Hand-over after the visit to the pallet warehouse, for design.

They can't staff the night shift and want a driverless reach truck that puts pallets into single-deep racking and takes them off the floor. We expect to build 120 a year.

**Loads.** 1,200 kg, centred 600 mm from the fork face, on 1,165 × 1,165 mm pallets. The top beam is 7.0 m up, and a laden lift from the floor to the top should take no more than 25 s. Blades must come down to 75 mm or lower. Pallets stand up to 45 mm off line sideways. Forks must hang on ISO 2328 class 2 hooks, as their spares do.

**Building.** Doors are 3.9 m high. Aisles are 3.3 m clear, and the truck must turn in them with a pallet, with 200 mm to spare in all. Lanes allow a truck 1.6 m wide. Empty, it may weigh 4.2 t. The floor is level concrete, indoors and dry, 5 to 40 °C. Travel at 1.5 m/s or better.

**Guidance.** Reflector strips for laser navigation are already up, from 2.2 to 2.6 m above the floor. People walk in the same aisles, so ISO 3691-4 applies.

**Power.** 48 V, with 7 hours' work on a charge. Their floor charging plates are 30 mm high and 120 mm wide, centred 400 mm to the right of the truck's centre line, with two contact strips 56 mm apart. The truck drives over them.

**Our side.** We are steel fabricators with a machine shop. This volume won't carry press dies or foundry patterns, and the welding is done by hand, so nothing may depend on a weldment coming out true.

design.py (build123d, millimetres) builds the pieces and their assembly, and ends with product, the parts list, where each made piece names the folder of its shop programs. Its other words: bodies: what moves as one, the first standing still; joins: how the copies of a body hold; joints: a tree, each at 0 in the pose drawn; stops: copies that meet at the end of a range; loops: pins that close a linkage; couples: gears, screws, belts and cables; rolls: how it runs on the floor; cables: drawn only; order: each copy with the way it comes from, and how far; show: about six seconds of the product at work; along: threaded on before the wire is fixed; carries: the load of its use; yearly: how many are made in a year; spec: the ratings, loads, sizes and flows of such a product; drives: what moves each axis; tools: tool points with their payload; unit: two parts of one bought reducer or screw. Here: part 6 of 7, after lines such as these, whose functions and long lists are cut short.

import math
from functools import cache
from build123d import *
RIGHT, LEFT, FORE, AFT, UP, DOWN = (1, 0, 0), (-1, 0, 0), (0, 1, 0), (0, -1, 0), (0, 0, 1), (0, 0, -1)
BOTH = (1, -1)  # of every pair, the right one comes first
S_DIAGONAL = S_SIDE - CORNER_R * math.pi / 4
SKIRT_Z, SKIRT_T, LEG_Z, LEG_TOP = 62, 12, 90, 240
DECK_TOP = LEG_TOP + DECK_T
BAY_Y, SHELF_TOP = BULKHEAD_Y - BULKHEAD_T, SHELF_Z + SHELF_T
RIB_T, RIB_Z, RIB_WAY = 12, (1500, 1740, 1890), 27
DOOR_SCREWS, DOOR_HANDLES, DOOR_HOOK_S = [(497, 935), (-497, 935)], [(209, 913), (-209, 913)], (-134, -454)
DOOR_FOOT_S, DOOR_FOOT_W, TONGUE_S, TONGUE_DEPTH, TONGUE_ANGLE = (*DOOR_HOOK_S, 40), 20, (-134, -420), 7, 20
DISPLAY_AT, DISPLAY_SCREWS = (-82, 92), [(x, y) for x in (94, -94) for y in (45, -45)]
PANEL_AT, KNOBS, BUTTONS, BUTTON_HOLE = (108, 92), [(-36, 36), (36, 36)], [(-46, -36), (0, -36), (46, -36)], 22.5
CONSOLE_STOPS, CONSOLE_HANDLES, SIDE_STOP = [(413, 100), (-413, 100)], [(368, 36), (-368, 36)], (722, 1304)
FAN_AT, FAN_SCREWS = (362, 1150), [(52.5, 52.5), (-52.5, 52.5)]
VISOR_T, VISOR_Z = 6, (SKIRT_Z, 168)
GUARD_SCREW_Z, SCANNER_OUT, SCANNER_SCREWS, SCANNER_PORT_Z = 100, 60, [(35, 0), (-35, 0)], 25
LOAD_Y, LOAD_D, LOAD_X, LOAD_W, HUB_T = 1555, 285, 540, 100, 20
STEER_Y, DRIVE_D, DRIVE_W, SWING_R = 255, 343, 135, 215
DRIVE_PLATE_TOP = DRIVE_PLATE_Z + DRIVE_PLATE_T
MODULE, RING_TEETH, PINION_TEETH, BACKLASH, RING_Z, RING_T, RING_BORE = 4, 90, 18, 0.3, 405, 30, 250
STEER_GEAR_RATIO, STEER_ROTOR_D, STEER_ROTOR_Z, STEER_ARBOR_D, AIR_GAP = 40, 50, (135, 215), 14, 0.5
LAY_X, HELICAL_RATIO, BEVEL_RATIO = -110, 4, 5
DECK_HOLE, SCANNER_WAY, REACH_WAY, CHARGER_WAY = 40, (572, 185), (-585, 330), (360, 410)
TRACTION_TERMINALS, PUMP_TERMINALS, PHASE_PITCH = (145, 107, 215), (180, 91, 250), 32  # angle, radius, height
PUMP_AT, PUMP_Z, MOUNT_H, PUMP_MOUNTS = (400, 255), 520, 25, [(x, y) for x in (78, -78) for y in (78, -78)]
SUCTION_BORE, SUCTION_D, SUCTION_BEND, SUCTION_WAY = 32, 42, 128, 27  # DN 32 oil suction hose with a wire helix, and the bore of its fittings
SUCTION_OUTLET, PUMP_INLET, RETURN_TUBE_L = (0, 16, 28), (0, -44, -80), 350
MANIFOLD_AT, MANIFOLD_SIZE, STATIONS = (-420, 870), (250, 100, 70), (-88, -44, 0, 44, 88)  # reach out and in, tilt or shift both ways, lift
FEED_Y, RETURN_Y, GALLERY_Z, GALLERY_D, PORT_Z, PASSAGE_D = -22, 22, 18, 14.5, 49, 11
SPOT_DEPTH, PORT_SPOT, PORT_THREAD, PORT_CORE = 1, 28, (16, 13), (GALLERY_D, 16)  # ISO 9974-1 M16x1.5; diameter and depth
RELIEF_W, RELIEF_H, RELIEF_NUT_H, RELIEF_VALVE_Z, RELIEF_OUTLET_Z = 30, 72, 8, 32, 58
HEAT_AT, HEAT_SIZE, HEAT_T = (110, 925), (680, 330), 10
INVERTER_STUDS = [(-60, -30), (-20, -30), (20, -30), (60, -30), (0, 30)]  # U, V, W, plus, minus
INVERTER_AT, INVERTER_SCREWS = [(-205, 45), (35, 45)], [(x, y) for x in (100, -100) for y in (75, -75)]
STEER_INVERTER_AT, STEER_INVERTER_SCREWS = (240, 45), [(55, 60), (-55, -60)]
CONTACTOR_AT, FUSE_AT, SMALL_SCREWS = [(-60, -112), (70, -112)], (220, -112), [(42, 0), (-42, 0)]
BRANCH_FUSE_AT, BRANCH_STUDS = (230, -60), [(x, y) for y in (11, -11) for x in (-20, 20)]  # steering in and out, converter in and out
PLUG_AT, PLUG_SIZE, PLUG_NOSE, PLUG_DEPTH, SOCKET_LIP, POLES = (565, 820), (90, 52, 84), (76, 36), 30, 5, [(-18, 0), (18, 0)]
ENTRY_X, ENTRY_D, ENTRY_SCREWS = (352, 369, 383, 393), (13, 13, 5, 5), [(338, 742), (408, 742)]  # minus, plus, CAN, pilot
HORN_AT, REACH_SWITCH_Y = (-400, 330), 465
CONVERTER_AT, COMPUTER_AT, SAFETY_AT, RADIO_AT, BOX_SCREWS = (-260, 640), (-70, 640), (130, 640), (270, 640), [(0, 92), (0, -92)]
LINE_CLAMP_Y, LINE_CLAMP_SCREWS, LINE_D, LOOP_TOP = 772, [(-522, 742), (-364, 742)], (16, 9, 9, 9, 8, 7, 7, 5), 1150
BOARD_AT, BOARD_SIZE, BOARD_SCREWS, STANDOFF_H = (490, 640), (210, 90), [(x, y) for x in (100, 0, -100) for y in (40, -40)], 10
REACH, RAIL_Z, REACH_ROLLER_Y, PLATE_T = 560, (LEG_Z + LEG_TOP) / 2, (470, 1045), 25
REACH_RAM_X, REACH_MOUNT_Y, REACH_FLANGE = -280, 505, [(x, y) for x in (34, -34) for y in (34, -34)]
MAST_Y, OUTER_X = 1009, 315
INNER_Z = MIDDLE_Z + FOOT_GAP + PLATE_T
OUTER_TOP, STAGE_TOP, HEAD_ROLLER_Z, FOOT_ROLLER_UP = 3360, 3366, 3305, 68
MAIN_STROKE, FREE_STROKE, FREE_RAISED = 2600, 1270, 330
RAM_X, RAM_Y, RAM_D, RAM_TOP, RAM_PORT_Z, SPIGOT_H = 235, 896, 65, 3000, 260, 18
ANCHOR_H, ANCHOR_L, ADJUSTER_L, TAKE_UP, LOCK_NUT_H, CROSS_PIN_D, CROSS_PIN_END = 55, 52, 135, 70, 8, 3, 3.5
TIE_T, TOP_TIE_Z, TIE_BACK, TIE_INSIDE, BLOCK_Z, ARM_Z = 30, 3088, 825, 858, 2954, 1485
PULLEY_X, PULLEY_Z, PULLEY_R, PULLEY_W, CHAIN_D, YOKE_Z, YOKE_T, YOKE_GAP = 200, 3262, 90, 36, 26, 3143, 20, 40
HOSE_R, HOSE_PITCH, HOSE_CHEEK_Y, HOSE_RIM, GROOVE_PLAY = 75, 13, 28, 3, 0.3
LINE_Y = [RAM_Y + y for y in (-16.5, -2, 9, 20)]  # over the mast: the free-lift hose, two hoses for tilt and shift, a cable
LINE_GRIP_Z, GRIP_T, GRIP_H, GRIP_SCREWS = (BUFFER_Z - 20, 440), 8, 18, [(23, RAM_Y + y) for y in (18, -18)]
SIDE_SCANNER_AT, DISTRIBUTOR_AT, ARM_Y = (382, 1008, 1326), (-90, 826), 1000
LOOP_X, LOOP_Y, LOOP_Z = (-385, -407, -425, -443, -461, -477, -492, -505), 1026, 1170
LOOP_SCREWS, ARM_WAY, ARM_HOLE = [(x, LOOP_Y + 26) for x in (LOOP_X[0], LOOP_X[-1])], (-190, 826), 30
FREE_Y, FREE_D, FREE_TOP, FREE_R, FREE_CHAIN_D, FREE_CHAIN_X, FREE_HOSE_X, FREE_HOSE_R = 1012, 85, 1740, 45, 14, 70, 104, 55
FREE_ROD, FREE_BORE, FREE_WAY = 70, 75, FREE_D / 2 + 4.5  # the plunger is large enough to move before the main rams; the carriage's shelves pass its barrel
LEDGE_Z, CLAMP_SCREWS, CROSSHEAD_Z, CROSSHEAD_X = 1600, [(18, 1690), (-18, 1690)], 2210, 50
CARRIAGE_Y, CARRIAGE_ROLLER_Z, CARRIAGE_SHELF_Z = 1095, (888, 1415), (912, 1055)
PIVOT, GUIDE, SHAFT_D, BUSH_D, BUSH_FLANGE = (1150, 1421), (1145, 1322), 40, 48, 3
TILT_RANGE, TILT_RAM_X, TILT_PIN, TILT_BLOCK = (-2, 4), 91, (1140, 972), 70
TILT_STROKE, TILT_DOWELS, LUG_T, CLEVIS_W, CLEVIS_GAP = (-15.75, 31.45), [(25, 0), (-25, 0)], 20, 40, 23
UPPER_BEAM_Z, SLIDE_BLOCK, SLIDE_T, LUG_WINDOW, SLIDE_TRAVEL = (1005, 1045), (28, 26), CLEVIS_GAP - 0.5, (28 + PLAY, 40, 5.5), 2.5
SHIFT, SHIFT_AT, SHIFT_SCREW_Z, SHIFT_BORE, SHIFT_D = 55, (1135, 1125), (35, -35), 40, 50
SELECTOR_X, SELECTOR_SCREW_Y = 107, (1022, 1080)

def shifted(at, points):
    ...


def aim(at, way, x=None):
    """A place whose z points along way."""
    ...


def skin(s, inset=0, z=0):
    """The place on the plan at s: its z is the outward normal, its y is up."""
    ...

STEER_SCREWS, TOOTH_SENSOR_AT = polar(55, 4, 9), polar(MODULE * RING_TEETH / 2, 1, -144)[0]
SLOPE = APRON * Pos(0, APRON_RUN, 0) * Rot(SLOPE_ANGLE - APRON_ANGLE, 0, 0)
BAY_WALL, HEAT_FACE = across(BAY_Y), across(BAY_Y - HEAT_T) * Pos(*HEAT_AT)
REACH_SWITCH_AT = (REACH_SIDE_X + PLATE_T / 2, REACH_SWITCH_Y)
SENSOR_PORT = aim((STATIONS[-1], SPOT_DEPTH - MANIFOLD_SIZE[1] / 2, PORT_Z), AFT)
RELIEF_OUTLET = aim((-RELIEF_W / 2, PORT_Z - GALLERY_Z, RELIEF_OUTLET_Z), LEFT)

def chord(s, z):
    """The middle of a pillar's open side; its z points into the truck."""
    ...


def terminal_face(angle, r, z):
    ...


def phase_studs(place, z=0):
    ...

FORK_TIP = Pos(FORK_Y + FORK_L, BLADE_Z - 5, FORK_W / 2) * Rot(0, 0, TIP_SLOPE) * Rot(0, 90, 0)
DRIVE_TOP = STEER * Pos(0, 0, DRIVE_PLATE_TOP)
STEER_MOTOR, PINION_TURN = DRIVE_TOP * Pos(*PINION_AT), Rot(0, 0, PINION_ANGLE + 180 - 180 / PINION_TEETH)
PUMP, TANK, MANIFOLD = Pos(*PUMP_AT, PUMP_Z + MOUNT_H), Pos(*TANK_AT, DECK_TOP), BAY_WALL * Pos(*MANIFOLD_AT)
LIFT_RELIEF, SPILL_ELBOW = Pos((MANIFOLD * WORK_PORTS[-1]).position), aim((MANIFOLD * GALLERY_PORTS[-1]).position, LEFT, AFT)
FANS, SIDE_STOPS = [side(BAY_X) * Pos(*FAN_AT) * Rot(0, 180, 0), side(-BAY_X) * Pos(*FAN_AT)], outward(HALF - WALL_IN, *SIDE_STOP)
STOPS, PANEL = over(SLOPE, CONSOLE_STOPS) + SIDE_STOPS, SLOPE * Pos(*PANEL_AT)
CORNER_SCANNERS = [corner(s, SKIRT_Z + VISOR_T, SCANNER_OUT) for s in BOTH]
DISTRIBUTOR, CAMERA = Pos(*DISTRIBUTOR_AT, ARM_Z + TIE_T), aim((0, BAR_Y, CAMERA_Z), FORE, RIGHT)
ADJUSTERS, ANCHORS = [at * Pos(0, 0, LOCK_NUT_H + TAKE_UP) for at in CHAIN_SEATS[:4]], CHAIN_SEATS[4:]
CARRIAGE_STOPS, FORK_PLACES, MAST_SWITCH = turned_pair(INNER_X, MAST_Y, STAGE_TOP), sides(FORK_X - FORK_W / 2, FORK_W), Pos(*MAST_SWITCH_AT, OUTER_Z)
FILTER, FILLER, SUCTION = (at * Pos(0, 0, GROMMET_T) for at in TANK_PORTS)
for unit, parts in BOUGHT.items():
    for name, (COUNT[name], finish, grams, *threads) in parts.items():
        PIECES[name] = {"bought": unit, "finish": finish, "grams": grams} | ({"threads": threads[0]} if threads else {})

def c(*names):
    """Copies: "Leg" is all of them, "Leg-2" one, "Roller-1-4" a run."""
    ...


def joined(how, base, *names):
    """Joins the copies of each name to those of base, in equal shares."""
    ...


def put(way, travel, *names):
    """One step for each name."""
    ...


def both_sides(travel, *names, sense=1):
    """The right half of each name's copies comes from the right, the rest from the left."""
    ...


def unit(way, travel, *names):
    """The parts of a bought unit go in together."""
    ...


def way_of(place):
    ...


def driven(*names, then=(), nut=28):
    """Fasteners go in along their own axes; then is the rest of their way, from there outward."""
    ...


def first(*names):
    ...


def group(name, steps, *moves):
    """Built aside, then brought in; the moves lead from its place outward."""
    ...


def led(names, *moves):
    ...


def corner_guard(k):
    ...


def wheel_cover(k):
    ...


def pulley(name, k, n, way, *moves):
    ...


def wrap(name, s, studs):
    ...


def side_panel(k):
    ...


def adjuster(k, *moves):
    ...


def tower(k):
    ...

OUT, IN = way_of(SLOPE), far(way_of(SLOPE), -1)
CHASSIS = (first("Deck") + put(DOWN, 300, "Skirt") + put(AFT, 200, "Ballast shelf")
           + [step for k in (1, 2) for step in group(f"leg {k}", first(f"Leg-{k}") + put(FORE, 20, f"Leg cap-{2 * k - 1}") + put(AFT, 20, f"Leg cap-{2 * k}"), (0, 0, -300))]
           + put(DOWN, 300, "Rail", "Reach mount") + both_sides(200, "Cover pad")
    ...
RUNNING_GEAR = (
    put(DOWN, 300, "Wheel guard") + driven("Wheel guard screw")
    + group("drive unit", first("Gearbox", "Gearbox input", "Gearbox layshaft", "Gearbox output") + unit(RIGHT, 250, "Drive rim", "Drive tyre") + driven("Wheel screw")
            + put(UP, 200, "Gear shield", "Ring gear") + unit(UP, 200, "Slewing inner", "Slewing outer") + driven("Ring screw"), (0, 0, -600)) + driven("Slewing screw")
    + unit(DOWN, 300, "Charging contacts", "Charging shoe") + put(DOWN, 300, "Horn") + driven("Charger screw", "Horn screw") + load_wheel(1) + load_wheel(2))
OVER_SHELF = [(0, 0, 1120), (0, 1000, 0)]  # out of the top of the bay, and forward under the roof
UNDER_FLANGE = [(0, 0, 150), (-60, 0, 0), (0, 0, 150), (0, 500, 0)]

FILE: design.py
BAY = (put(LEFT, 1400, "Battery") + driven("Battery screw") + put(LEFT, 100, "Battery gate") + driven("Gate screw")
       + put(UP, 40, "Deck grommet") + led(["Reach switch"], *OVER_SHELF) + wrap("Right wrap", 1, "1-4") + wrap("Left wrap", -1, "5-8") + side_panel(1) + side_panel(2)
       + group("tank", first("Tank") + put(UP, RETURN_TUBE_L + 20, "Tank seal-1-2", "Return filter", "Filler cap") + put(AFT, 100, "Tank seal-3", "Suction elbow"), (0, -5, 0), *OVER_SHELF)
       + led(["Tank strap"], (0, -1, 0), (0, 0, 280), (40, 0, 0), (0, 0, 600), (0, 1000, 0)) + driven("Strap screw", then=[(0, 0, 280), (40, 0, 0), (0, 0, 600), (0, 1000, 0)]) + put(UP, 100, "Steering sensor")
       + led(["Traction motor", "Traction end shield", "Traction brake", "Traction rotor"], (0, 0, 800), (0, -600, 0)) + driven("Traction screw", then=OVER_SHELF)
       + group("steering", first("Steering motor", "Steering encoder", "Steering rotor", "Steering shaft") + put(DOWN, 100, "Steering pinion") + driven("Pinion set screw"), (0, 0, 850), (0, -500, 0))
       + [step for k, (x, y) in enumerate(STEER_SCREWS, 1) for step in driven(f"Steering screw-{k}", then=[(x / 9, y / 9, 0), *OVER_SHELF])] + put(UP, 30, "Pump mount") + led(["Pump motor", "Pump end shield", "Pump"], (0, 0, 850), (0, -600, 0)) + driven("Pump screw", then=OVER_SHELF)
       + group("valve block", first("Manifold") + put(AFT, 100, "Valve cartridge", "Return cartridge", "Lowering valve") + put(UP, 60, "Lift relief valve", "Hose fitting") + put(DOWN, 60, "Pressure sensor")
               + put(RIGHT, 60, "Hose elbow-1", "Hose elbow-2") + put(LEFT, 60, "Gallery plug", "Hose elbow-5"), (0, -5, 0), (10, 0, 0), (0, 0, 600), (0, 1000, 0))
       + driven("Manifold screw", then=[(0, -80, 0), (0, 0, 600), (0, 1000, 0)])
       + group("power panel", first("Heat plate") + put(AFT, 150, "Inverter", "Steering inverter", "Contactor", "Main fuse", "Branch fuses") + driven("Inverter screw"), (0, -5, 0), (0, 0, 650), (0, 1000, 0))
       + driven("Heat plate screw", then=[(0, 0, 650), (0, 1000, 0)])
       + led(["Fan-1"], (-60, 0, 0), (0, 0, 100)) + led(["Fan-2"], (60, 0, 0), (0, 0, 100)) + driven("Fan screw")
       + put(UP, 400, "Converter", "Computer", "Safety controller", "Radio", "Line clamp", "Lead entry") + led(["Standoff"], *UNDER_FLANGE) + led(["Driver board"], *UNDER_FLANGE)
       + driven("Control screw", then=[(0, 0, 300), (0, 500, 0)]) + driven("Board screw", then=UNDER_FLANGE))
ROOF = (put(DOWN, 30, "Roof grommet") + put(UP, 30, "Head grommet") + put(RIGHT, 30, "Post grommet-1", "Post grommet-3") + put(LEFT, 30, "Post grommet-2")
        + group("ceiling", first("Ceiling") + unit(DOWN, 100, "Light bar", "Light bar lens") + put(DOWN, 100, "Spot lamp") + driven("Roof lamp screw"), (0, 0, -20), (-8, 8, 0), (0, 0, -60), (0, 900, 0)) + driven("Ceiling screw")
        + tower(1) + tower(2) + driven("Lamp plate screw", "Tower screw", "Pillar screw")
        + unit(UP, 200, "Navigator base", "Navigator body", "Navigator window") + driven("Navigator screw") + put(UP, 200, "Antenna", "Whip antenna") + driven("Antenna nut"))
COVERS = (unit(RIGHT, 100, "Stop button-3", "Stop mushroom-3") + unit(LEFT, 100, "Stop button-4", "Stop mushroom-4") + both_sides(50, "Panel nut-3-4", sense=-1)
          + group("console", first("Console") + put(OUT, 100, "Button plate", "Selector knob", "Push button", "Console pull") + unit(OUT, 100, "Display", "Display mask", "Display glass") + driven("Display screw")
                  + unit(OUT, 100, "Stop button-1", "Stop mushroom-1") + unit(OUT, 100, "Stop button-2", "Stop mushroom-2") + put(IN, 60, "Panel nut-1-2", "Panel nut-5-9"), (0, 0, 300), (0, 900, 0))
          + driven("Console screw") + led(["Hood"], (0, 0, 300), (0, 900, 0)) + driven("Hood screw")
          + group("door", first("Door") + put(AFT, 50, "Door hook") + put(FORE, 50, "Door tongue")
                  + [step for k, (s, z) in enumerate(DOOR_HANDLES, 1) for step in put(way_of(skin(s)), 60, f"Door pull-{k}")], (0, 0, TONGUE_DEPTH + 1), (0, -300, 0))
          + put(AFT, 30, "Door washer") + driven("Door screw")
          + corner_guard(1) + corner_guard(2) + put(UP, 300, "Ballast") + driven("Ballast screw"))
REACH_CARRIAGE = (unit(FORE, 1700, "Reach barrel", "Reach rod") + driven("Reach flange screw")
                  + group("reach carriage", first("Reach base") + put(UP, 1000, "Reach side", "Reach cross plate", "Reach upright", "Reach gusset") + both_sides(80, "Roller shim-1-4", "Carriage roller-1-4")
                          + driven("Long roller dowel-1-8", "Long roller screw-1-4", then=[(0, 0, 1000)])
                          + unit(UP, 200, "Scanner base-3", "Scanner head-3") + driven("Front scanner screw"), (0, 1400, 0))
                  + driven("Reach rod screw") + put(FORE, 100, "Rail stop") + driven("Rail screw") + wheel_cover(1) + wheel_cover(2))
FORK_CARRIAGE = (first("Roller plate-1") + put(LEFT, 300, "Ram shelf", "Chain shelf", "Carriage tie", "Roller plate-2") + both_sides(80, "Roller shim-5-8", "Carriage roller-5-8", "Bush-1-2")
                 + driven("Long roller dowel-9-16", "Long roller screw-5-8", then=[(0, -200, 0)]) + put(FORE, 30, "Grease nipple-1-2")
                 + put(UP, 80, "Chain anchor-3-4") + driven("Anchor nut-7-8", "Anchor pin-7-8", then=[(0, 300, 0)]) + put(FORE, 200, "Selector valve", "Junction box") + driven("Selector screw")
                 + led(["Dowel"], (0, 0, 15), (0, 200, 0)) + led(["Free lift sensor"], (0, 0, 30), (0, 200, 0))
                 + led(["Tilt barrel-1", "Tilt rod-1"], (0, 0, 14), (0, 200, 0)) + led(["Tilt barrel-2", "Tilt rod-2"], (0, 0, 14), (0, 200, 0)) + driven("Tilt ram screw"))
INNER_STAGE = (first("Inner foot") + put(UP, 300, "Inner upright") + both_sides(100, "Track bar-5-8") + put(AFT, 200, "Clamp tie", "Inner tie", "Hose clamp-2") + put(FORE, 300, "Anchor ledge", "Lifting fin")
               + put(UP, 80, "Mast grip-2") + driven("Grip screw-3-4") + both_sides(80, "Roller shim-11-12", "Foot roller-3-4") + driven("Short roller dowel-5-8", "Short roller screw-3-4")
               + put(UP, 80, "Chain anchor-1-2") + adjuster(3, (0, 300, 0)) + adjuster(4, (0, 300, 0)) + driven("Anchor nut-3-6", "Anchor pin-3-6", then=[(0, -200, 0)], nut=32)
               + unit(FORE, 300, "Free barrel", "Free rod") + driven("Ram foot screw-3", "Ram clamp screw") + group("fork carriage", FORK_CARRIAGE, (0, 0, 2700))
               + put(UP, 200, "Carriage stop") + driven("Carriage stop screw")
               + group("crosshead", first("Crosshead") + put(RIGHT, 300, "Crosshead axle") + pulley("Free pulley", 1, 3, RIGHT, (150, 0, 0)) + pulley("Free pulley", 2, 4, LEFT, (-150, 0, 0))
                       + both_sides(80, "Free hose pulley", "Axle washer") + driven("Crosshead screw"), (0, 0, 25), (0, 300, 0)) + driven("Crosshead set screw"))
MIDDLE_STAGE = (first("Middle foot") + put(UP, 300, "Middle upright") + both_sides(100, "Track bar-1-4")
                + group("head", first("Head plate") + put(DOWN, 300, "Head band", "Head tie", "Yoke cheek", "Yoke floor", "Hose cheek"), (0, -400, 0))
                + both_sides(80, "Roller shim-9-10", "Foot roller-1-2") + driven("Short roller dowel-1-4", "Short roller screw-1-2") + group("inner stage", INNER_STAGE, (0, 0, 3400))
                + put(UP, 200, "Head roller-3-4", "Roller shim-15-16") + driven("Short roller dowel-13-16", "Short roller screw-7-8")
                + pulley("Main pulley", 1, 1, AFT, (-140, 0, 0), (0, 0, -300), (0, -200, 0)) + pulley("Main pulley", 2, 2, AFT, (140, 0, 0), (0, 0, -300), (0, -200, 0))
                + led(["Hose keeper"], (0, 0, -300), (0, -200, 0)) + driven("Hose keeper screw")
                + led(["Mast hose pulley"], (0, 0, -300), (0, -200, 0)) + put(AFT, 150, "Pulley pin") + led(["Pin holder"], (0, 0, 4), (0, -200, 0)) + driven("Holder screw") + driven("Stop rod", "Stop rod nut"))
OUTER_STAGE = (first("Outer foot") + put(UP, 300, "Outer upright") + both_sides(100, "Trunnion", "Tie pad", "Anchor block") + put(RIGHT, 200, "Scanner shelf", "Sensor pad")
               + put(AFT, 400, "Mid tie", "Top tie", "Anchor web", "Hose arm") + put(LEFT, 200, "Loop bracket")
               + put(UP, 60, "Hose clamp-1", "Mast grip-1", "Loop grip", "Arm grommet", "Mast switch") + put(DOWN, 60, "Cable clip") + driven("Grip screw-1-2", "Grip screw-5-6", "Mast switch screw", "Clip screw", "Pad screw")
               + unit(UP, 3400, "Lift barrel-1", "Lift rod-1") + unit(UP, 3400, "Lift barrel-2", "Lift rod-2") + driven("Ram foot screw-1-2") + both_sides(40, "Hose elbow-3-4", sense=-1)
               + both_sides(60, "Ram strap", sense=-1) + driven("Ram strap screw") + [{"put": c("Cable tie"), "in_place": "tied"}]
               + put(UP, 500, "Buffer") + adjuster(1, (0, 0, 500)) + adjuster(2, (0, 0, 500)) + driven("Anchor nut-1-2", "Anchor pin-1-2") + group("middle stage", MIDDLE_STAGE, (0, 0, 3400)) + driven("Rod set screw")
               + put(UP, 200, "Head roller-1-2", "Roller shim-13-14") + driven("Short roller dowel-9-12", "Short roller screw-5-6")
               + put(AFT, 200, "Height sensor") + driven("Height sensor screw") + put(RIGHT, 200, "Bus box") + driven("Bus box screw") + put(AFT, 200, "Oil distributor") + driven("Distributor screw"))
FORKS = (group("tilt frame", first("Tilt tie") + put(DOWN, 700, "Hanger", "Upper beam", "Tilt beam") + both_sides(100, "Tilt side") + put(FORE, 200, "Tilt lug", "Wear pad") + driven("Wear pad screw")
               + both_sides(30, "Slide block", sense=-1)
               + led(["Shift barrel", "Shift rod"], (-130, 0, 0), (0, 200, 0)) + driven("Shift flange screw"), (0, 1000, 0))
         + put(RIGHT, 1000, "Carriage shaft-1") + [step for k, s in enumerate(BOTH, 1) for step in led([f"Clevis pin-{k}"], (-60 * s, 0, 0), (0, 200, 0))] + driven("Clevis nut", then=[(0, 200, 0)], nut=18)
         + group("side shifter", first("Upper fork bar") + put(AFT, 200, "Carrier") + put(FORE, 200, "Lower fork bar") + both_sides(80, "Carrier bush") + both_sides(400, "Fork") + put(UP, 45, "Fork latch")
                 + put(FORE, 30, "Grease nipple-3-4") + put(way_of(FORK_PLACES[0] * FORK_TIP), 45, "Tip sensor")
                 + put(FORE, 200, "Sensor post", "Pallet camera") + driven("Post screw", "Camera screw") + put(AFT, 100, "Load sensor"), (0, 1000, 0))
         + put(RIGHT, 1000, "Carriage shaft-2") + both_sides(100, "End washer-3-4", "End washer-5-6") + driven("Shaft screw")
         + led(["End washer-7"], (0, 0, -60), (-75, 0, 0), (0, 300, 0)) + led(["Rod sleeve"], (50, 0, 0), (0, 0, -60), (0, 300, 0))
         + led(["End washer-8"], (20, 0, 0), (0, 0, -60), (0, 300, 0)) + driven("Shift rod screw")
         + led(["Keeper"], (0, 0, 40), (0, 300, 0)) + driven("Keeper screw"))
ORDER = (CHASSIS + RUNNING_GEAR + BAY + ROOF + COVERS + REACH_CARRIAGE + put(UP, 50, "Foot shim") + group("mast", OUTER_STAGE, (0, 0, 130), (0, 1000, 0)) + driven("Mast foot screw", then=[(0, 0, 1280), (0, -1200, 0)])
         + both_sides(300, "Trunnion cap") + driven("Cap screw") + unit(RIGHT, 300, "Scanner base-4", "Side scanner head") + driven("Scanner screw-5-6") + FORKS + unit(UP, 100, "Battery plug", "Plug contact"))

# MIG fillet welds, and bevel welds on the track bars; the studs of wraps and side panels are stud welded
WELDS = [("Deck", "Skirt", "Leg", "Rail", "Reach mount", "Bulkhead", "Drive web", "Pump leg", "Wrap post", "Right pillar", "Left pillar", "Right wall", "Left wall"),
         ("Skirt", "Ballast shelf"), ("Pump shelf", "Pump leg"), ("Leg", "Leg cap", "Rail", "Cover pad", "Bed end"), ("Hub plate", "Rail", "Stub axle"), ("Drive plate", "Drive web", "Bulkhead"), ("Gear tray", "Drive web", "Bulkhead"), ("Bulkhead", "Shelf", "Right wall", "Left wall"),
         ("Leg-1", "Bed beam", "Bed front"), ("Leg-2", "Bed beam", "Bed front"), ("Bed end-1", "Battery stop"),
         ("Right pillar", "Pillar rib-1-3", "Right wall", "Sill", "Roof beam", "Roof plate"), ("Left pillar", "Pillar rib-4-6", "Left wall", "Sill", "Roof beam", "Roof plate"), ("Sill", "Sill tab"),
         ("Roof plate", "Roof beam", "Roof fascia", "Roof rib", "Scanner post"), ("Scanner post", "Antenna bar", "Scanner plate"), ("Door", "Door hook", "Door tongue"),
         ("Right wrap", "Wrap stud-1-4"), ("Left wrap", "Wrap stud-5-8"), ("Side panel", "Wrap stud-9-10"),
         ("Lower visor", "Guard back", "Guard cheek"), ("Upper visor", "Guard back"), ("Cover hood", "Cover plate", "Cover cheek"),
         ("Reach base", "Reach side", "Reach cross plate", "Reach upright", "Reach gusset"), ("Reach side", "Reach cross plate", "Reach gusset"), ("Reach upright", "Reach gusset"),
         ("Outer upright", "Outer foot", "Trunnion", "Top tie", "Anchor block", "Tie pad"), ("Tie pad", "Mid tie"), ("Top tie", "Hose clamp-1", "Anchor web"), ("Anchor block", "Anchor web"),
         ("Outer upright-1", "Scanner shelf", "Sensor pad"), ("Outer upright-2", "Hose arm", "Loop bracket"),
         ("Middle upright", "Middle foot", "Track bar-1-4", "Head plate", "Yoke floor"), ("Head plate", "Track bar-2", "Track bar-4", "Head band", "Head tie", "Yoke cheek", "Hose cheek"),
         ("Head band", "Head tie"), ("Yoke floor", "Yoke cheek"),
         ("Inner upright", "Inner foot", "Track bar-5-8", "Clamp tie", "Inner tie-1", "Inner tie-2", "Inner tie-3"), ("Clamp tie", "Anchor ledge"), ("Inner tie-2", "Lifting fin"), ("Inner tie-3", "Hose clamp-2"),
         ("Roller plate", "Ram shelf", "Chain shelf", "Carriage tie"), ("Tilt tie", "Hanger", "Tilt side"), ("Tilt beam", "Hanger", "Tilt lug"), ("Upper beam", "Hanger", "Tilt lug"),
         ("Carrier", "Upper fork bar", "Lower fork bar")]
PRESSED = [("Stub axle", "Wheel bearing inner"), ("Load hub", "Wheel bearing outer"), ("Main pulley", "Pulley bearing outer-1-2"), ("Free pulley", "Pulley bearing outer-3-4"),
           ("Crosshead axle", "Crosshead", "Pulley bearing inner-3-4"), ("Roller plate", "Bush-1-2"), ("Carrier", "Carrier bush"), ("Ram shelf", "Dowel"),
           ("Reach side", "Long roller dowel-1-8"), ("Roller plate", "Long roller dowel-9-16"), ("Middle upright", "Short roller dowel-1-4", "Short roller dowel-13-16"),
           ("Inner upright", "Short roller dowel-5-8"), ("Outer upright", "Short roller dowel-9-12"), ("Chain adjuster", "Anchor pin-1-4"), ("Chain anchor", "Anchor pin-5-8")]
JOINS = ([j for names in WELDS for j in joined("weld", *names)] + [j for names in PRESSED for j in joined("press", *names)]
         + joined("snap", "Door", "Door pull") + joined("snap", "Console", "Console pull") + joined("clamp", "Tank", "Tank strap")
         + joined("snap", "Tank", "Tank seal") + joined("snap", "Tank seal-1", "Return filter") + joined("snap", "Tank seal-2", "Filler cap") + joined("snap", "Tank seal-3", "Suction elbow")
         + joined("snap", "Deck", "Deck grommet") + joined("snap", "Roof plate", "Roof grommet") + joined("snap", "Scanner plate", "Head grommet") + joined("snap", "Scanner post", "Post grommet")
         + joined("snap", "Guard back", "Skirt grommet") + joined("snap", "Hose arm", "Arm grommet") + joined("rests", "Bed beam", "Battery")
         + joined("snap", "Battery", "Battery plug") + joined("tie", "Lift barrel-1", "Cable tie"))

BODIES = {
    "frame": [],
    "right wheel": c("Load tyre-1", "Load hub-1", "Wheel bearing outer-1-2"),
    "left wheel": c("Load tyre-2", "Load hub-2", "Wheel bearing outer-3-4"),
    "steered unit": c("Gearbox", "Gear shield", "Ring gear", "Slewing outer", "Ring screw"),
    "drive wheel": c("Gearbox output", "Drive rim", "Drive tyre", "Wheel screw"),
    "layshaft": c("Gearbox layshaft"),
    "traction rotor": c("Traction rotor", "Gearbox input"),
    "steering pinion": c("Steering shaft", "Steering pinion", "Pinion set screw"),
    "steering rotor": c("Steering rotor"),
    "outer stage": c("Reach rod", "Reach rod screw", "Reach base", "Reach side", "Reach cross plate", "Reach upright", "Reach gusset", "Trunnion cap", "Cap screw", "Carriage roller-1-4",
                     "Roller shim-1-4", "Long roller screw-1-4", "Foot shim", "Mast grip-1", "Grip screw-1-2", "Loop bracket", "Loop grip", "Grip screw-5-6", "Arm grommet", "Roller shim-13-14",
                     "Scanner base-3-4", "Scanner head-3", "Side scanner head", "Front scanner screw", "Scanner screw-5-6", "Mast foot screw", "Outer foot", "Outer upright", "Trunnion", "Top tie", "Hose clamp-1",
                     "Anchor block", "Anchor web", "Tie pad", "Mid tie", "Hose arm", "Scanner shelf", "Sensor pad", "Bus box", "Bus box screw", "Height sensor", "Height sensor screw",
                     "Oil distributor", "Distributor screw", "Buffer", "Lift barrel", "Ram foot screw-1-2", "Hose elbow-3-4", "Short roller screw-5-6", "Head roller-1-2",
                     "Chain adjuster-1-2", "Adjuster nut-1-2", "Anchor nut-1-2", "Anchor pin-1-2", "Long roller dowel-1-8", "Short roller dowel-9-12", "Ram strap", "Ram strap screw", "Pad screw",
                     "Mast switch", "Mast switch screw", "Cable clip", "Clip screw", "Cable tie"),
    "middle stage": c("Lift rod", "Rod set screw", "Middle foot", "Middle upright", "Track bar-1-4", "Head plate", "Head band", "Head tie", "Yoke cheek", "Yoke floor", "Hose cheek", "Pulley pin", "Pin holder", "Holder screw",
                      "Pulley bearing inner-1-2", "Pulley spacer-1-4", "Stop rod", "Stop rod nut", "Foot roller-1-2", "Roller shim-9-10", "Short roller screw-1-2", "Head roller-3-4", "Roller shim-15-16", "Short roller screw-7-8",
                      "Short roller dowel-1-4", "Short roller dowel-13-16", "Hose keeper", "Hose keeper screw"),
    "right main pulley": c("Main pulley-1", "Pulley bearing outer-1"),
    "left main pulley": c("Main pulley-2", "Pulley bearing outer-2"),
    "mast hose pulley": c("Mast hose pulley"),
    "inner stage": c("Inner foot", "Inner upright", "Track bar-5-8", "Clamp tie", "Inner tie", "Anchor ledge", "Lifting fin", "Foot roller-3-4", "Roller shim-11-12", "Short roller screw-3-4",
                     "Chain adjuster-3-4", "Adjuster nut-3-4", "Chain anchor-1-2", "Anchor nut-3-6", "Anchor pin-3-6", "Short roller dowel-5-8", "Carriage stop", "Carriage stop screw",
                     "Hose clamp-2", "Mast grip-2", "Grip screw-3-4", "Free barrel", "Ram foot screw-3", "Ram clamp screw"),
    "crosshead": c("Free rod", "Crosshead", "Crosshead set screw", "Crosshead axle", "Pulley bearing inner-3-4", "Pulley spacer-5-8", "Axle washer", "Crosshead screw"),
    "right free pulley": c("Free pulley-1", "Pulley bearing outer-3"),
    "left free pulley": c("Free pulley-2", "Pulley bearing outer-4"),
    "right hose pulley": c("Free hose pulley-1"),
    "left hose pulley": c("Free hose pulley-2"),
    "fork carriage": c("Roller plate", "Ram shelf", "Chain shelf", "Carriage tie", "Carriage roller-5-8", "Roller shim-5-8", "Long roller screw-5-8", "Bush-1-2", "Chain anchor-3-4", "Anchor nut-7-8",
                       "Anchor pin-7-8", "Long roller dowel-9-16", "Grease nipple-1-2", "Selector valve", "Junction box", "Selector screw", "Tilt barrel", "Dowel", "Tilt ram screw", "Free lift sensor"),
    "right tilt rod": c("Tilt rod-1", "Clevis pin-1", "Clevis nut-1"),
    "left tilt rod": c("Tilt rod-2", "Clevis pin-2", "Clevis nut-2"),
    "tilt frame": c("Hanger", "Tilt side", "Tilt tie", "Tilt beam", "Upper beam", "Tilt lug", "Wear pad", "Wear pad screw", "Keeper", "Keeper screw", "Carriage shaft", "End washer-3-6", "Shaft screw",
                    "Shift barrel", "Shift flange screw"),
    "right slide block": c("Slide block-1"),
    "left slide block": c("Slide block-2"),
    "forks": c("Shift rod", "Shift rod screw", "Rod sleeve", "End washer-7-8", "Carrier", "Carrier bush", "Upper fork bar", "Lower fork bar", "Fork", "Fork latch", "Tip sensor", "Grease nipple-3-4",
               "Sensor post", "Post screw", "Load sensor", "Pallet camera", "Camera screw"),
}


def hinge(name, on, at, axis, moves=None, **more):
    return {"name": name, "type": "hinge", "on": on, "moves": moves or name, "at": at, "axis": axis} | more


def slide(name, on, moves, at, axis, low, high):
    return {"name": name, "type": "slide", "on": on, "moves": moves, "at": at, "axis": axis, "range": [low, high]}


SIDES = list(zip(("right", "left"), BOTH))
JOINTS = [
    hinge("steer", "frame", (0, STEER_Y, RING_Z + RING_T), UP, "steered unit", range=[-95, 95]),
    hinge("travel", "steered unit", (0, STEER_Y, DRIVE_D / 2), LEFT, "drive wheel"),
    hinge("layshaft", "steered unit", (LAY_X, STEER_Y, 330), UP),
    hinge("traction rotor", "frame", (0, STEER_Y, DRIVE_PLATE_TOP), UP),
    hinge("steering pinion", "frame", tuple(STEER_MOTOR.position), UP),
    hinge("steering rotor", "frame", tuple((STEER_MOTOR * Pos(0, 0, STEER_ROTOR_Z[0])).position), UP),
    *(hinge(f"{name} wheel", "frame", (s * (LOAD_X + LOAD_W / 2), LOAD_Y, LOAD_D / 2), LEFT) for name, s in SIDES),
    slide("reach", "frame", "outer stage", (0, MAST_Y, RAIL_Z), FORE, 0, REACH),
    slide("main lift", "outer stage", "middle stage", (0, MAST_Y, HEAD_ROLLER_Z), UP, 0, MAIN_STROKE) | {"after": {"free lift": FREE_STROKE - FREE_RAISED}},  # one valve feeds both; the free lift needs less pressure
    slide("inner lift", "middle stage", "inner stage", (0, MAST_Y, HEAD_ROLLER_Z), UP, 0, MAIN_STROKE),
    slide("free lift", "inner stage", "crosshead", (0, FREE_Y, FREE_TOP), UP, -FREE_RAISED, FREE_STROKE - FREE_RAISED),
    slide("carriage lift", "inner stage", "fork carriage", (0, MAST_Y, CARRIAGE_ROLLER_Z[0]), UP, -2 * FREE_RAISED, 2 * (FREE_STROKE - FREE_RAISED)),
    hinge("tilt", "fork carriage", (0, *PIVOT), RIGHT, "tilt frame", range=TILT_RANGE),
    *(slide(f"{name} tilt rod", "fork carriage", f"{name} tilt rod", (s * TILT_RAM_X, *TILT_PIN), FORE, *TILT_STROKE) for name, s in SIDES),
    *(slide(f"{name} slide block", "tilt frame", f"{name} slide block", (s * TILT_RAM_X, *TILT_PIN), UP, -SLIDE_TRAVEL, SLIDE_TRAVEL) for name, s in SIDES),
    slide("side shift", "tilt frame", "forks", (0, *GUIDE), RIGHT, -SHIFT, SHIFT),
    *(hinge(f"{name} main pulley", "middle stage", (s * PULLEY_X, RAM_Y, PULLEY_Z), FORE) for name, s in SIDES),
    hinge("mast hose pulley", "middle stage", (0, RAM_Y, PULLEY_Z), FORE),
    *(hinge(f"{name} {kind} pulley", "crosshead", (s * x, FREE_Y, CROSSHEAD_Z), RIGHT) for name, s in SIDES for kind, x in (("free", FREE_CHAIN_X), ("hose", FREE_HOSE_X))),
]


def cable(d, finish, *route):
    """A line through corners (x, y, z) or (x, y, z, radius); a name among them is the body that carries what follows."""
    body, corners, through = "frame", [], []
    for item in route:
        if isinstance(item, str):
            body = item
        else:
            item = tuple(item)
            corners.append((body, Vector(item[:3]), item[3] if len(item) > 3 else 3.3 * d))
    runs = [b[1] - a[1] for a, b in zip(corners, corners[1:])]
    for (body, p, r), a, b in zip(corners, runs[:1] + runs, runs + runs[-1:]):
        a, b, half = a.normalized(), b.normalized(), math.radians(a.get_angle(b)) / 2
        crown = [(p + (b - a).normalized() * (r / math.cos(half) - r), (a + b).normalized())] if half > 0.5 else []
        for point, way in ((p - a * r * math.tan(half), a), *crown, (p + b * r * math.tan(half), b)):
            if not through or (point - Vector(through[-1][1])).length > 0.5:
                through.append([body, [round(v, 2) for v in point], [round(v, 4) for v in way]])
    return {"d": d, "finish": finish, "through": through}


def spot(place, x=0, y=0, z=0):
    return tuple((place * Pos(x, y, z)).position)


RUBBER, PLUS, PHASE, SIGNAL, BUS, CHAIN = "black rubber", "red rubber", "orange rubber", "grey plastic", "#b58bd6 plastic", "blackened steel"
LUG_Y, DUCT_Y, DUCT_Z, BOX_BACK, BOX_FRONT = 389, 440, 1140, 558, 722
TRACTION_X, PUMP_X, STEERING_X = (HEAT_AT[0] + x for x, _ in (*INVERTER_AT, STEER_INVERTER_AT))
INVERTER_Z, SWITCH_Z = HEAT_AT[1] + INVERTER_AT[0][1], HEAT_AT[1] + FUSE_AT[1]
CHARGE_X, MAIN_X, FUSE_X = (HEAT_AT[0] + x for x, _ in (*CONTACTOR_AT, FUSE_AT))
LOOP_BOTTOM, LOOP_BACK, HOSE_D, COIL_Y = 480, 866, 11, BAY_Y - MANIFOLD_SIZE[2] - 45
STEERING_IN, STEERING_OUT, CONVERTER_IN, CONVERTER_OUT = (spot(HEAT_FACE, *at, 52) for at in shifted(BRANCH_FUSE_AT, BRANCH_STUDS))
PORTS = [(MANIFOLD_AT[0] + x, BAY_Y - PORT_Z, MANIFOLD_AT[1] + MANIFOLD_SIZE[1] / 2 - SPOT_DEPTH + 30) for x in STATIONS]
FEED_Z, RETURN_Z, ELBOW_X, GALLERY_Y = MANIFOLD_AT[1] + FEED_Y, MANIFOLD_AT[1] + RETURN_Y, MANIFOLD_AT[0] + MANIFOLD_SIZE[0] / 2 - SPOT_DEPTH + 16, BAY_Y - GALLERY_Z
RAM_HOSE_X, TILT_HOSE_Y = RAM_X - RAM_D / 2 - 16, FREE_Y + FREE_WAY + 3
SPILL_FROM, SPILL_TO = spot(LIFT_RELIEF * RELIEF_OUTLET, 0, 0, 22), spot(SPILL_ELBOW, 0, 30, 16)
SUCTION_FROM, SUCTION_TO = spot(SUCTION * aim(SUCTION_OUTLET, FORE), 0, 0, 22), spot(PUMP * aim(PUMP_INLET, AFT), 0, 0, 22)
SUCTION_RUN = (50, 550)  # y and z of the hose between the door and the motors
SUCTION_CORNERS = [(*SUCTION_FROM[:2], SUCTION_RUN[1]), (-215, *SUCTION_RUN), (255, *SUCTION_RUN), (SUCTION_TO[0], 60, SUCTION_TO[2])]
VALVE_TOP, BOARD_Z = CARRIAGE_SHELF_Z[1] + PLATE_T + 60, SHELF_TOP + STANDOFF_H + 1.6


def reach_loop(k):
    """Out of the hood, down and up in a loop that pays out with the reach, and through the loop grip."""
    x, r = LOOP_X[k], (LOOP_Y - LOOP_BACK) / 2
    return [(x, 700, LOOP_TOP), (x, LOOP_BACK, LOOP_TOP), (x, LOOP_BACK, LOOP_BOTTOM, r), (x, LOOP_Y, LOOP_BOTTOM, r), "outer stage", (x, LOOP_Y, LOOP_Z)]


def over_mast(k):
    """Up through the outer stage's grip, over the middle stage's pulley, and down through the inner stage's grip."""
    y, top = LINE_Y[k], PULLEY_Z + HOSE_R
    return [(-HOSE_R, y, TOP_TIE_Z), "middle stage", (-HOSE_R, y, top, HOSE_R), (HOSE_R, y, top, HOSE_R), "inner stage", (HOSE_R, y, LINE_GRIP_Z[1])]


def over_crosshead(x, r, z):
    return ["crosshead", (x, FREE_Y - r, CROSSHEAD_Z + r, r), (x, FREE_Y + r, CROSSHEAD_Z + r, r), "fork carriage", (x, FREE_Y + r, z)]


def carriage_line(k, z, x):
    """From the hood to the fork carriage; z is where it crosses the inner stage, x its groove on the crosshead."""
    high, y, rise, r = 1348 - 18 * k, LINE_Y[k], FREE_Y - FREE_HOSE_R, FREE_HOSE_R
    under_tie = [(HOSE_R, y, z, r), (x, rise, z, r)] if x < 0 else [(HOSE_R, y, LINE_GRIP_Z[1] - 20), (30, y, z), (x, rise, z)]
    return [*reach_loop(k), (LOOP_X[k], LOOP_Y, high, r), (LOOP_X[k], 800, high, r), (-HOSE_R, 800, high, r), (-HOSE_R, y, high + 90, r), *over_mast(k), *under_tie, *over_crosshead(x, r, VALVE_TOP)]


def to_loop(box, x, z, y, k):
    """From a unit on the shelf to the mast, by the reach loop."""
    return [*from_box(box, x, z, y), (LOOP_X[k], y, z), (LOOP_X[k], 620, z), *reach_loop(k)]

def battery_lead(k):
    """From the plug in under the hood."""
    y = PLUG_AT[1] + (17, 1, -12, -19)[k]
    return [(PLUG_AT[0] - PLUG_SIZE[0] / 2, y, LOOP_TOP), (ENTRY_X[k], y, LOOP_TOP)]


def from_box(unit, x, z=DUCT_Z, y=DUCT_Y):
    """Leaves a unit on the shelf by its back."""
    return [(unit[0] + x, BOX_BACK, z), (unit[0] + x, y, z)]


def from_board(x, z, y=DUCT_Y):
    """Leaves a terminal at the back of the driver board."""
    return [(BOARD_AT[0] + x, BOARD_AT[1] - BOARD_SIZE[1] / 2, BOARD_Z + 5), (BOARD_AT[0] + x, 540, BOARD_Z + 5), (BOARD_AT[0] + x, y, z)]


def up_pillar(s, way, shift, z0, z1):
    """Through the notches of a pillar's ribs."""
    foot = spot(chord(s, z0), way * RIB_WAY + shift, 0, -7)
    return [(s * 500, 200, z0), foot, (*foot[:2], z1)]


def to_junction(x, z):
    """Up in front of the chain shelf, into the side of the junction box."""
    return [(x, CARRIAGE_Y + 4, 1035), (x, CARRIAGE_Y + 4, z), (60, 1076, z), (SELECTOR_X - 20, 1076, z)]


def to_panel(place, depth, x=0):
    return [spot(place, x, 0, -depth - 45), spot(place, x, 0, -depth)]


# Rails
#   48 V    battery, 700 Ah: a 500 A hand plug, 425 A fuse and 600 A main contactor feed the two large inverters by 70 mm2 leads (13 mm); the computer keeps their sum under 425 A.
#           The battery's own contactor is held by a pilot loop through the plug and the main switch, the console's left knob: with either open, every stud in the truck is dead.
#           The steering inverter has 10 mm2 leads (7 mm) and a 63 A fuse. The charging contacts reach the main fuse through the second contactor, 200 A, and are dead until it shuts.
#   24 V    isolated converter, 16 A, fed ahead of the main contactor through a 15 A fuse: computer, safety controller, radio and driver board; every sensor has it in its own cable.
#   valves  24 V, 4 A, behind a 10 A fuse on the driver board: it loops through two relays in series in the safety controller, by a cable of its own, and the board reads it back.
#           Lamps and horn stay on without it.
#   No rail is tied to the chassis.
# Loads
#   traction motor, 320 A peak     first inverter, three phases; its brake (24 V, 2 A) and encoder by one 8 mm cable from the same inverter
#   pump motor, 400 A peak         second inverter, three phases; its speed sensor by a 6 mm cable
#   steering motor, 40 A peak      steering inverter, 10 mm cable; its encoder by a 6 mm cable; the tooth sensor, its second channel, goes to the safety controller
#   ten valves, 0.8 A each         driver board, one output a coil, by an 11 mm loom: each work port has a feed valve, and a proportional return valve with its current measured
#   selector valve, 0.8 A          driver board; its pair joins the carriage's cable in its plug
#   towers, lamps, fans and horn   driver board, 2 A in all; the status lamp's pair runs in the right tower's cable
#   inverters and computer         one CAN line, which also carries the safety controller's two enable wires
#   battery management             computer, by CAN through the plug: charge, temperatures and the current that it allows
#   stop buttons, four scanners    each by its own two-channel cable to the safety controller, which opens the main contactor, lets the brake fall and drops the valves' rail
#   mast and reach switches,       likewise to the safety controller. With the mast up or reached out it holds travel to 0.3 m/s, which tips nothing;
#     encoder, pressure sensor     it stops lifting at 110% of the rated load's pressure, and lowering when the pressure falls to that of slack chains
#   navigator, display, antennas   computer and radio
#   reach transducer               computer, through the deck
#   height sensor                  computer, by the violet bus cable up the mast, which goes on through the bus box to the side scanner's data port
#   camera, load and tip sensors   junction box on the fork carriage, with the free lift, tilt and shift sensors; from there over both hose pulleys by the 9 mm chain-flex cable, which may run at 5 diameters
# The hoses that flex are thermoplastic mast hose, SAE 100R18, 210 bar: the 16 mm size may bend to R51 and runs at R75 to R80; the 9 mm size may bend to R20 and runs at R55.
CHAINS = [line for s in BOTH for line in (
    cable(CHAIN_D, CHAIN, "outer stage", spot(ADJUSTERS[s < 0], 0, 0, ANCHOR_H), "middle stage", *((s * (PULLEY_X + k * PULLEY_R), RAM_Y, PULLEY_Z + PULLEY_R, PULLEY_R) for k in BOTH),
          "inner stage", spot(ANCHORS[s < 0], 0, 0, ANCHOR_H)),
    cable(FREE_CHAIN_D, CHAIN, "inner stage", spot(ADJUSTERS[2 + (s < 0)], 0, 0, ANCHOR_H), *over_crosshead(s * FREE_CHAIN_X, FREE_R, CARRIAGE_SHELF_Z[1] + PLATE_T + ANCHOR_H)))]
HOSES = [
    cable(SUCTION_D, RUBBER, SUCTION_FROM, *((*at, SUCTION_BEND) for at in SUCTION_CORNERS), SUCTION_TO),  # suction
    cable(16, RUBBER, (400, 281, 408), (400, 281, 340), (400, 460, 340), (400, 460, 560), (-200, 460, 560), (ELBOW_X, GALLERY_Y, 740), (ELBOW_X, GALLERY_Y, FEED_Z - 30)),  # pressure
    cable(16, RUBBER, (ELBOW_X, GALLERY_Y - 30, RETURN_Z), (ELBOW_X, 400, RETURN_Z), (-240, 340, 763.5), (-240, 247, 763.5), spot(FILTER, 66, 0, 26)),  # return
    cable(16, RUBBER, SPILL_FROM, (*SPILL_TO[:2], SPILL_FROM[2]), SPILL_TO),  # from the lift's relief valve to the return gallery
    cable(LINE_D[0], RUBBER, spot(LIFT_RELIEF, 0, 0, RELIEF_H + 30), (*PORTS[4][:2], LOOP_TOP), (PORTS[4][0], 520, LOOP_TOP), *reach_loop(0), (LOOP_X[0], LOOP_Y, 1268), (LOOP_X[0], ARM_WAY[1], 1268), (*ARM_WAY, 1268),
          (*ARM_WAY, ARM_Z + TIE_T + 44), spot(DISTRIBUTOR, -33, 0, 44)),  # lift
    *(cable(LINE_D[0], RUBBER, "outer stage", spot(DISTRIBUTOR, 33, y - DISTRIBUTOR_AT[1], 35), (x, y, 1550), (x, y, 1400), *way, (s * RAM_HOSE_X, RAM_Y, 1250), (s * RAM_HOSE_X, RAM_Y, RAM_PORT_Z + 30))
      for s, x, y, way in ((1, RAM_HOSE_X, 814, []), (-1, 10, 840, [(-150, 840, 1400)]))),  # main rams
    cable(LINE_D[0], RUBBER, "outer stage", spot(DISTRIBUTOR, 15, 0, 56), (-75, 826, 1600), (-HOSE_R, LINE_Y[0], 1740), *over_mast(0), (HOSE_R, LINE_Y[0], 400), (0, LINE_Y[0], 310), (0, LINE_Y[0], INNER_Z + 50),
          (0, FREE_Y - FREE_D / 2 - 20, INNER_Z + 50)),  # free lift
    *(cable(LINE_D[k], RUBBER, PORTS[4 - k], (*PORTS[4 - k][:2], LOOP_TOP), (PORTS[4 - k][0], 520, LOOP_TOP), *carriage_line(k, 270 + 20 * k, -FREE_HOSE_X + (k - 1.5) * HOSE_PITCH)) for k in (1, 2)),
    *(cable(HOSE_D, RUBBER, PORTS[k], (*PORTS[k][:2], 1000 + 16 * k), (REACH_WAY[0], REACH_WAY[1] - 7 * s, 1000 + 16 * k), (REACH_WAY[0], REACH_WAY[1] - 7 * s, RAIL_Z),
            (-400, 68 - 7 * s, RAIL_Z), (REACH_RAM_X + 15 * s, 68 - 7 * s, RAIL_Z), (REACH_RAM_X + 15 * s, 113, RAIL_Z)) for k, s in ((0, -1), (1, 1))),
    *(cable(7, RUBBER, "fork carriage", (x, 1012, 1100), (x, 982, 1100), (x, 982, 1035), (x, y, 1035), (x, y, 1007)) for x, y in ((-121, 1030), (-99, 1050))),  # tilt
    *(cable(7, RUBBER, "fork carriage", (35 - TILT_RAM_X, TILT_HOSE_Y, z), (TILT_RAM_X - 35, TILT_HOSE_Y, z)) for z in (960, 985)),
    cable(7, RUBBER, "fork carriage", (-100, 1090, 1125), (-100, 1134, 1125), "tilt frame", (-10, *SHIFT_AT)),  # side shift
    cable(7, RUBBER, "fork carriage", (-115, 1090, 1128), (-115, 1134, 1128), (-115, 1134, 1185), "tilt frame", (125, 1134, 1185), (125, 1134, SHIFT_AT[1] + SHIFT_D / 2)),
]
TRACTION_STUDS, PUMP_STUDS = phase_studs(DRIVE_TOP * terminal_face(*TRACTION_TERMINALS), 22), phase_studs(PUMP * terminal_face(*PUMP_TERMINALS), 22)
POWER = [
    cable(13, PLUS, *battery_lead(1), (ENTRY_X[1], 420, LOOP_TOP), (430, 420, 1070), (430, 420, SWITCH_Z), (FUSE_X + 20, 420, SWITCH_Z)),
    cable(13, PLUS, (FUSE_X - 20, 420, SWITCH_Z), (FUSE_X - 45, 420, SWITCH_Z), (MAIN_X + 50, LUG_Y, SWITCH_Z), (MAIN_X + 18, LUG_Y, SWITCH_Z)),
    cable(13, PLUS, (MAIN_X - 18, LUG_Y, SWITCH_Z), (MAIN_X - 18, LUG_Y, 850), (PUMP_X + 60, LUG_Y, 900), (PUMP_X + 60, LUG_Y, INVERTER_Z - 30)),
    cable(13, PLUS, (MAIN_X - 18, LUG_Y, SWITCH_Z), (MAIN_X - 60, LUG_Y, 865), (TRACTION_X + 60, LUG_Y, 865), (TRACTION_X + 60, LUG_Y, INVERTER_Z - 30)),
    cable(7, PLUS, (PUMP_X + 60, LUG_Y + 3, INVERTER_Z - 30), (260, 405, 890), STEERING_IN),
    cable(7, PLUS, STEERING_OUT, (STEERING_OUT[0], 407, 905), (STEERING_X - 25, 407, INVERTER_Z + 30)),
    cable(5, PLUS, (FUSE_X - 20, 423, SWITCH_Z), CONVERTER_IN),
    cable(13, RUBBER, *battery_lead(0), (ENTRY_X[0], LUG_Y, LOOP_TOP), (ENTRY_X[0], LUG_Y, INVERTER_Z + 30), (PUMP_X, LUG_Y, INVERTER_Z + 30)),
    cable(13, RUBBER, (PUMP_X, LUG_Y, INVERTER_Z + 30), (TRACTION_X, LUG_Y, INVERTER_Z + 30)),
    cable(7, RUBBER, (PUMP_X, LUG_Y + 3, INVERTER_Z + 30), (PUMP_X, LUG_Y + 3, 1040), (STEERING_X + 25, 407, 1040), (STEERING_X + 25, 407, INVERTER_Z + 30)),
    cable(13, PLUS, (CHARGER_WAY[0] - 8, 320, 180), (CHARGER_WAY[0] - 8, CHARGER_WAY[1], 180), (CHARGER_WAY[0] - 8, CHARGER_WAY[1], 620), (CHARGE_X - 18, LUG_Y + 6, 620), (CHARGE_X - 18, LUG_Y, SWITCH_Z)),
    cable(13, RUBBER, (CHARGER_WAY[0] + 8, 320, 180), (CHARGER_WAY[0] + 8, CHARGER_WAY[1], 180), (CHARGER_WAY[0] + 8, CHARGER_WAY[1], 640), (265, 372, 720), (265, 372, INVERTER_Z - 10),
          (PUMP_X + 50, 372, INVERTER_Z + 12), (PUMP_X, LUG_Y, INVERTER_Z + 30)),
    cable(13, PLUS, (CHARGE_X + 18, LUG_Y, SWITCH_Z), (CHARGE_X + 18, LUG_Y + 6, 745), (FUSE_X - 20, 420, 745), (FUSE_X - 20, 420, SWITCH_Z)),
    *(cable(13, PHASE, (TRACTION_X + x, LUG_Y, INVERTER_Z - 30), (TRACTION_X + x, LUG_Y, 900), (*spot(stud)[:2], 780), spot(stud)) for (x, _), stud in zip(INVERTER_STUDS, TRACTION_STUDS[::-1])),
    *(cable(13, PHASE, (PUMP_X + x, LUG_Y, INVERTER_Z - 30), (PUMP_X + x, LUG_Y - 50, 890), (*spot(stud)[:2], 860), spot(stud)) for (x, _), stud in zip(INVERTER_STUDS, PUMP_STUDS[::-1])),
    *(cable(d, PHASE if d > 6 else SIGNAL, (STEERING_X + x, 427, 940), (STEERING_X + x, 380, 940 + d), (250, 330, 990 + 2 * d), (175 + x, 128, 990 + 2 * d), (175 + x, 128, 815)) for d, x in ((10, -30), (6, 30))),
    cable(8, SIGNAL, (TRACTION_X + 60, 412, 1020), (TRACTION_X + 60, 340, 1020), (0, STEER_Y, 1020), (0, STEER_Y, DRIVE_PLATE_TOP + 435)),
    cable(6, SIGNAL, (PUMP_X + 70, 412, 1025), (PUMP_X + 70, 340, 1025), (PUMP_AT[0] - 40, PUMP_AT[1], 1025), (PUMP_AT[0] - 40, PUMP_AT[1], PUMP_Z + MOUNT_H + 390)),
    *(cable(5, finish, start, (start[0], 370, start[2] + 40), (start[0] - 40, 370, 1075), (CONVERTER_AT[0] + x, 370, 1075), *from_box(CONVERTER_AT, x, DUCT_Z, 500)[::-1])
      for finish, start, x in ((PLUS, CONVERTER_OUT, 20), (RUBBER, (PUMP_X, LUG_Y + 4, INVERTER_Z + 30), 35))),
]
CONTROL = [
    *(cable(7, RUBBER, (a[0] + 28, BOX_FRONT, z), (a[0] + 28, 755, z), (b[0] - 28, 755, z), (b[0] - 28, BOX_FRONT, z))
      for a, b, z in ((CONVERTER_AT, COMPUTER_AT, 1135), (COMPUTER_AT, SAFETY_AT, 1135), (SAFETY_AT, RADIO_AT, 1135), (COMPUTER_AT, RADIO_AT, 1150))),
    *(cable(d, RUBBER, (SAFETY_AT[0] + x0, BOX_FRONT, z), (SAFETY_AT[0] + x0, y, z), (BOARD_AT[0] + x, y, z), (BOARD_AT[0] + x, y, BOARD_Z + 5), (BOARD_AT[0] + x, BOARD_AT[1] + BOARD_SIZE[1] / 2, BOARD_Z + 5))
      for d, x0, x, y, z in ((9, 45, -53, 755, 1198), (7, 25, 60, 767, 1208))),  # supply and CAN; the valves' rail
    cable(ENTRY_D[2], SIGNAL, *battery_lead(2), (ENTRY_X[2], 720, LOOP_TOP), (ENTRY_X[2], 485, 1175), *from_box(COMPUTER_AT, 70, 1175, 485)[::-1]),
    cable(ENTRY_D[3], RUBBER, *battery_lead(3), (ENTRY_X[3], 720, LOOP_TOP), (ENTRY_X[3], 320, 1200), *to_panel(PANEL * Pos(*KNOBS[0]), 42)),
    cable(6, SIGNAL, *from_box(SAFETY_AT, -15, 1145, STEER_Y), (15, STEER_Y, 1145), (15, STEER_Y, DRIVE_PLATE_TOP + 435)),
    cable(5, SIGNAL, *from_box(SAFETY_AT, 55, 1145, 465), (465, 465, 1145), (465, 465, 400), (*REACH_SWITCH_AT, 340), (*REACH_SWITCH_AT, DECK_TOP + 34)),
    cable(5, SIGNAL, *from_box(SAFETY_AT, -55, 1145, 315), (PORTS[4][0] + 20, 315, 1100), (PORTS[4][0] + 20, 315, 750), (*PORTS[4][:2], 750), spot(MANIFOLD * SENSOR_PORT, 0, 0, 48)),
    cable(4, RUBBER, *from_board(-78, 1230, 360), (REACH_WAY[0] - 11, REACH_WAY[1], 1060), (REACH_WAY[0] - 11, REACH_WAY[1], 210), (-540, 385, 210), (HORN_AT[0], 385, 210), (HORN_AT[0], HORN_AT[1] + 33, 210)),
    cable(7, SIGNAL, *from_box(SAFETY_AT, 20, DUCT_Z, 450), (SAFETY_AT[0] + 20, 450, INVERTER_Z + 75)),
    *(cable(7, SIGNAL, (a, 450, INVERTER_Z), (b, 450, INVERTER_Z)) for a, b in ((TRACTION_X + 90, PUMP_X - 90), (PUMP_X + 90, STEERING_X - 47))),
    *(cable(5, SIGNAL, *from_box(SAFETY_AT, k, 1130, 470), (x0, 470, 1075), (x0, 470, 868), (x, 460, 868), (x, 460, SWITCH_Z + 28)) for k, x0, x in ((-45, 12, CHARGE_X + 10), (45, 266, MAIN_X))),
    cable(5, SIGNAL, *from_box(SAFETY_AT, -30, 1130, 330), (TOOTH_SENSOR_AT[0], STEER_Y + TOOTH_SENSOR_AT[1], 1130), spot(DRIVE_TOP, *TOOTH_SENSOR_AT, 34)),
    cable(11, RUBBER, *from_board(51, 1135, 430), (400, 310, 1075), (PORTS[4][0], 310, 1075), (PORTS[4][0], COIL_Y, 960), (PORTS[4][0], COIL_Y, RETURN_Z + 19)),
    cable(5, RUBBER, (PORTS[4][0] + 19, COIL_Y, RETURN_Z), (PORTS[4][0] + 37, COIL_Y, RETURN_Z), (PORTS[4][0] + 37, COIL_Y, FEED_Z), (PORTS[4][0] + 19, COIL_Y, FEED_Z)),
    cable(4, RUBBER, *from_board(-86, 1225, 470), *from_box(COMPUTER_AT, -72, 1185, 470)[::-1]),
    *(cable(4, RUBBER, (a[0] - 6, COIL_Y, z + 18 * s), (a[0] - 6, COIL_Y, z + 45 * s), (b[0] + 6, COIL_Y, z + 45 * s), (b[0] + 6, COIL_Y, z + 18 * s))
      for z, s in zip((RETURN_Z, FEED_Z), BOTH) for b, a in zip(PORTS, PORTS[1:])),
    *(cable(4, RUBBER, *from_board(4 * s - 28, 1240, 400), (s * 610, 380, 1240), (s * 610, 380, FAN_AT[1] + 60)) for s in BOTH),
    *(cable(7, SIGNAL, *from_box(SAFETY_AT, 8 * s + 30, 1160, 280), (s * SCANNER_WAY[0], SCANNER_WAY[1], 1160), (s * SCANNER_WAY[0], SCANNER_WAY[1], 170),
            spot(skin(s * S_DIAGONAL, 60, SKIRT_Z + VISOR_T + SCANNER_PORT_Z)), spot(place, 0, 50, SCANNER_PORT_Z)) for s, place in zip(BOTH, CORNER_SCANNERS)),
    cable(6, SIGNAL, *from_box(COMPUTER_AT, -90, 1130, 342), (REACH_WAY[0] + 11, REACH_WAY[1], 1060), (REACH_WAY[0] + 11, REACH_WAY[1], 200), (-400, 190, 200), (-360, 190, RAIL_Z), (REACH_RAM_X - 31, 190, RAIL_Z)),
    *(cable(5, RUBBER, *from_box(SAFETY_AT, 8 * s - 20, 1200, 300), *to_panel(place, 44)) for s, place in zip(BOTH, STOPS)),
    *(cable(5, RUBBER, *from_box(SAFETY_AT, 8 * s + 20, 1205, 520), (SAFETY_AT[0] + 8 * s + 20, 520, SIDE_STOP[1]), *to_panel(place, 44)) for s, place in zip(BOTH, SIDE_STOPS)),
    *(cable(4, SIGNAL, *from_box(SAFETY_AT, 8 * k - 50, 1185, 300), *to_panel(PANEL * Pos(*hole), 42)) for k, hole in enumerate(KNOBS[1:] + BUTTONS)),
    cable(7, SIGNAL, *from_box(COMPUTER_AT, -20, 1180, 300), *to_panel(SLOPE * Pos(*DISPLAY_AT), 38)),
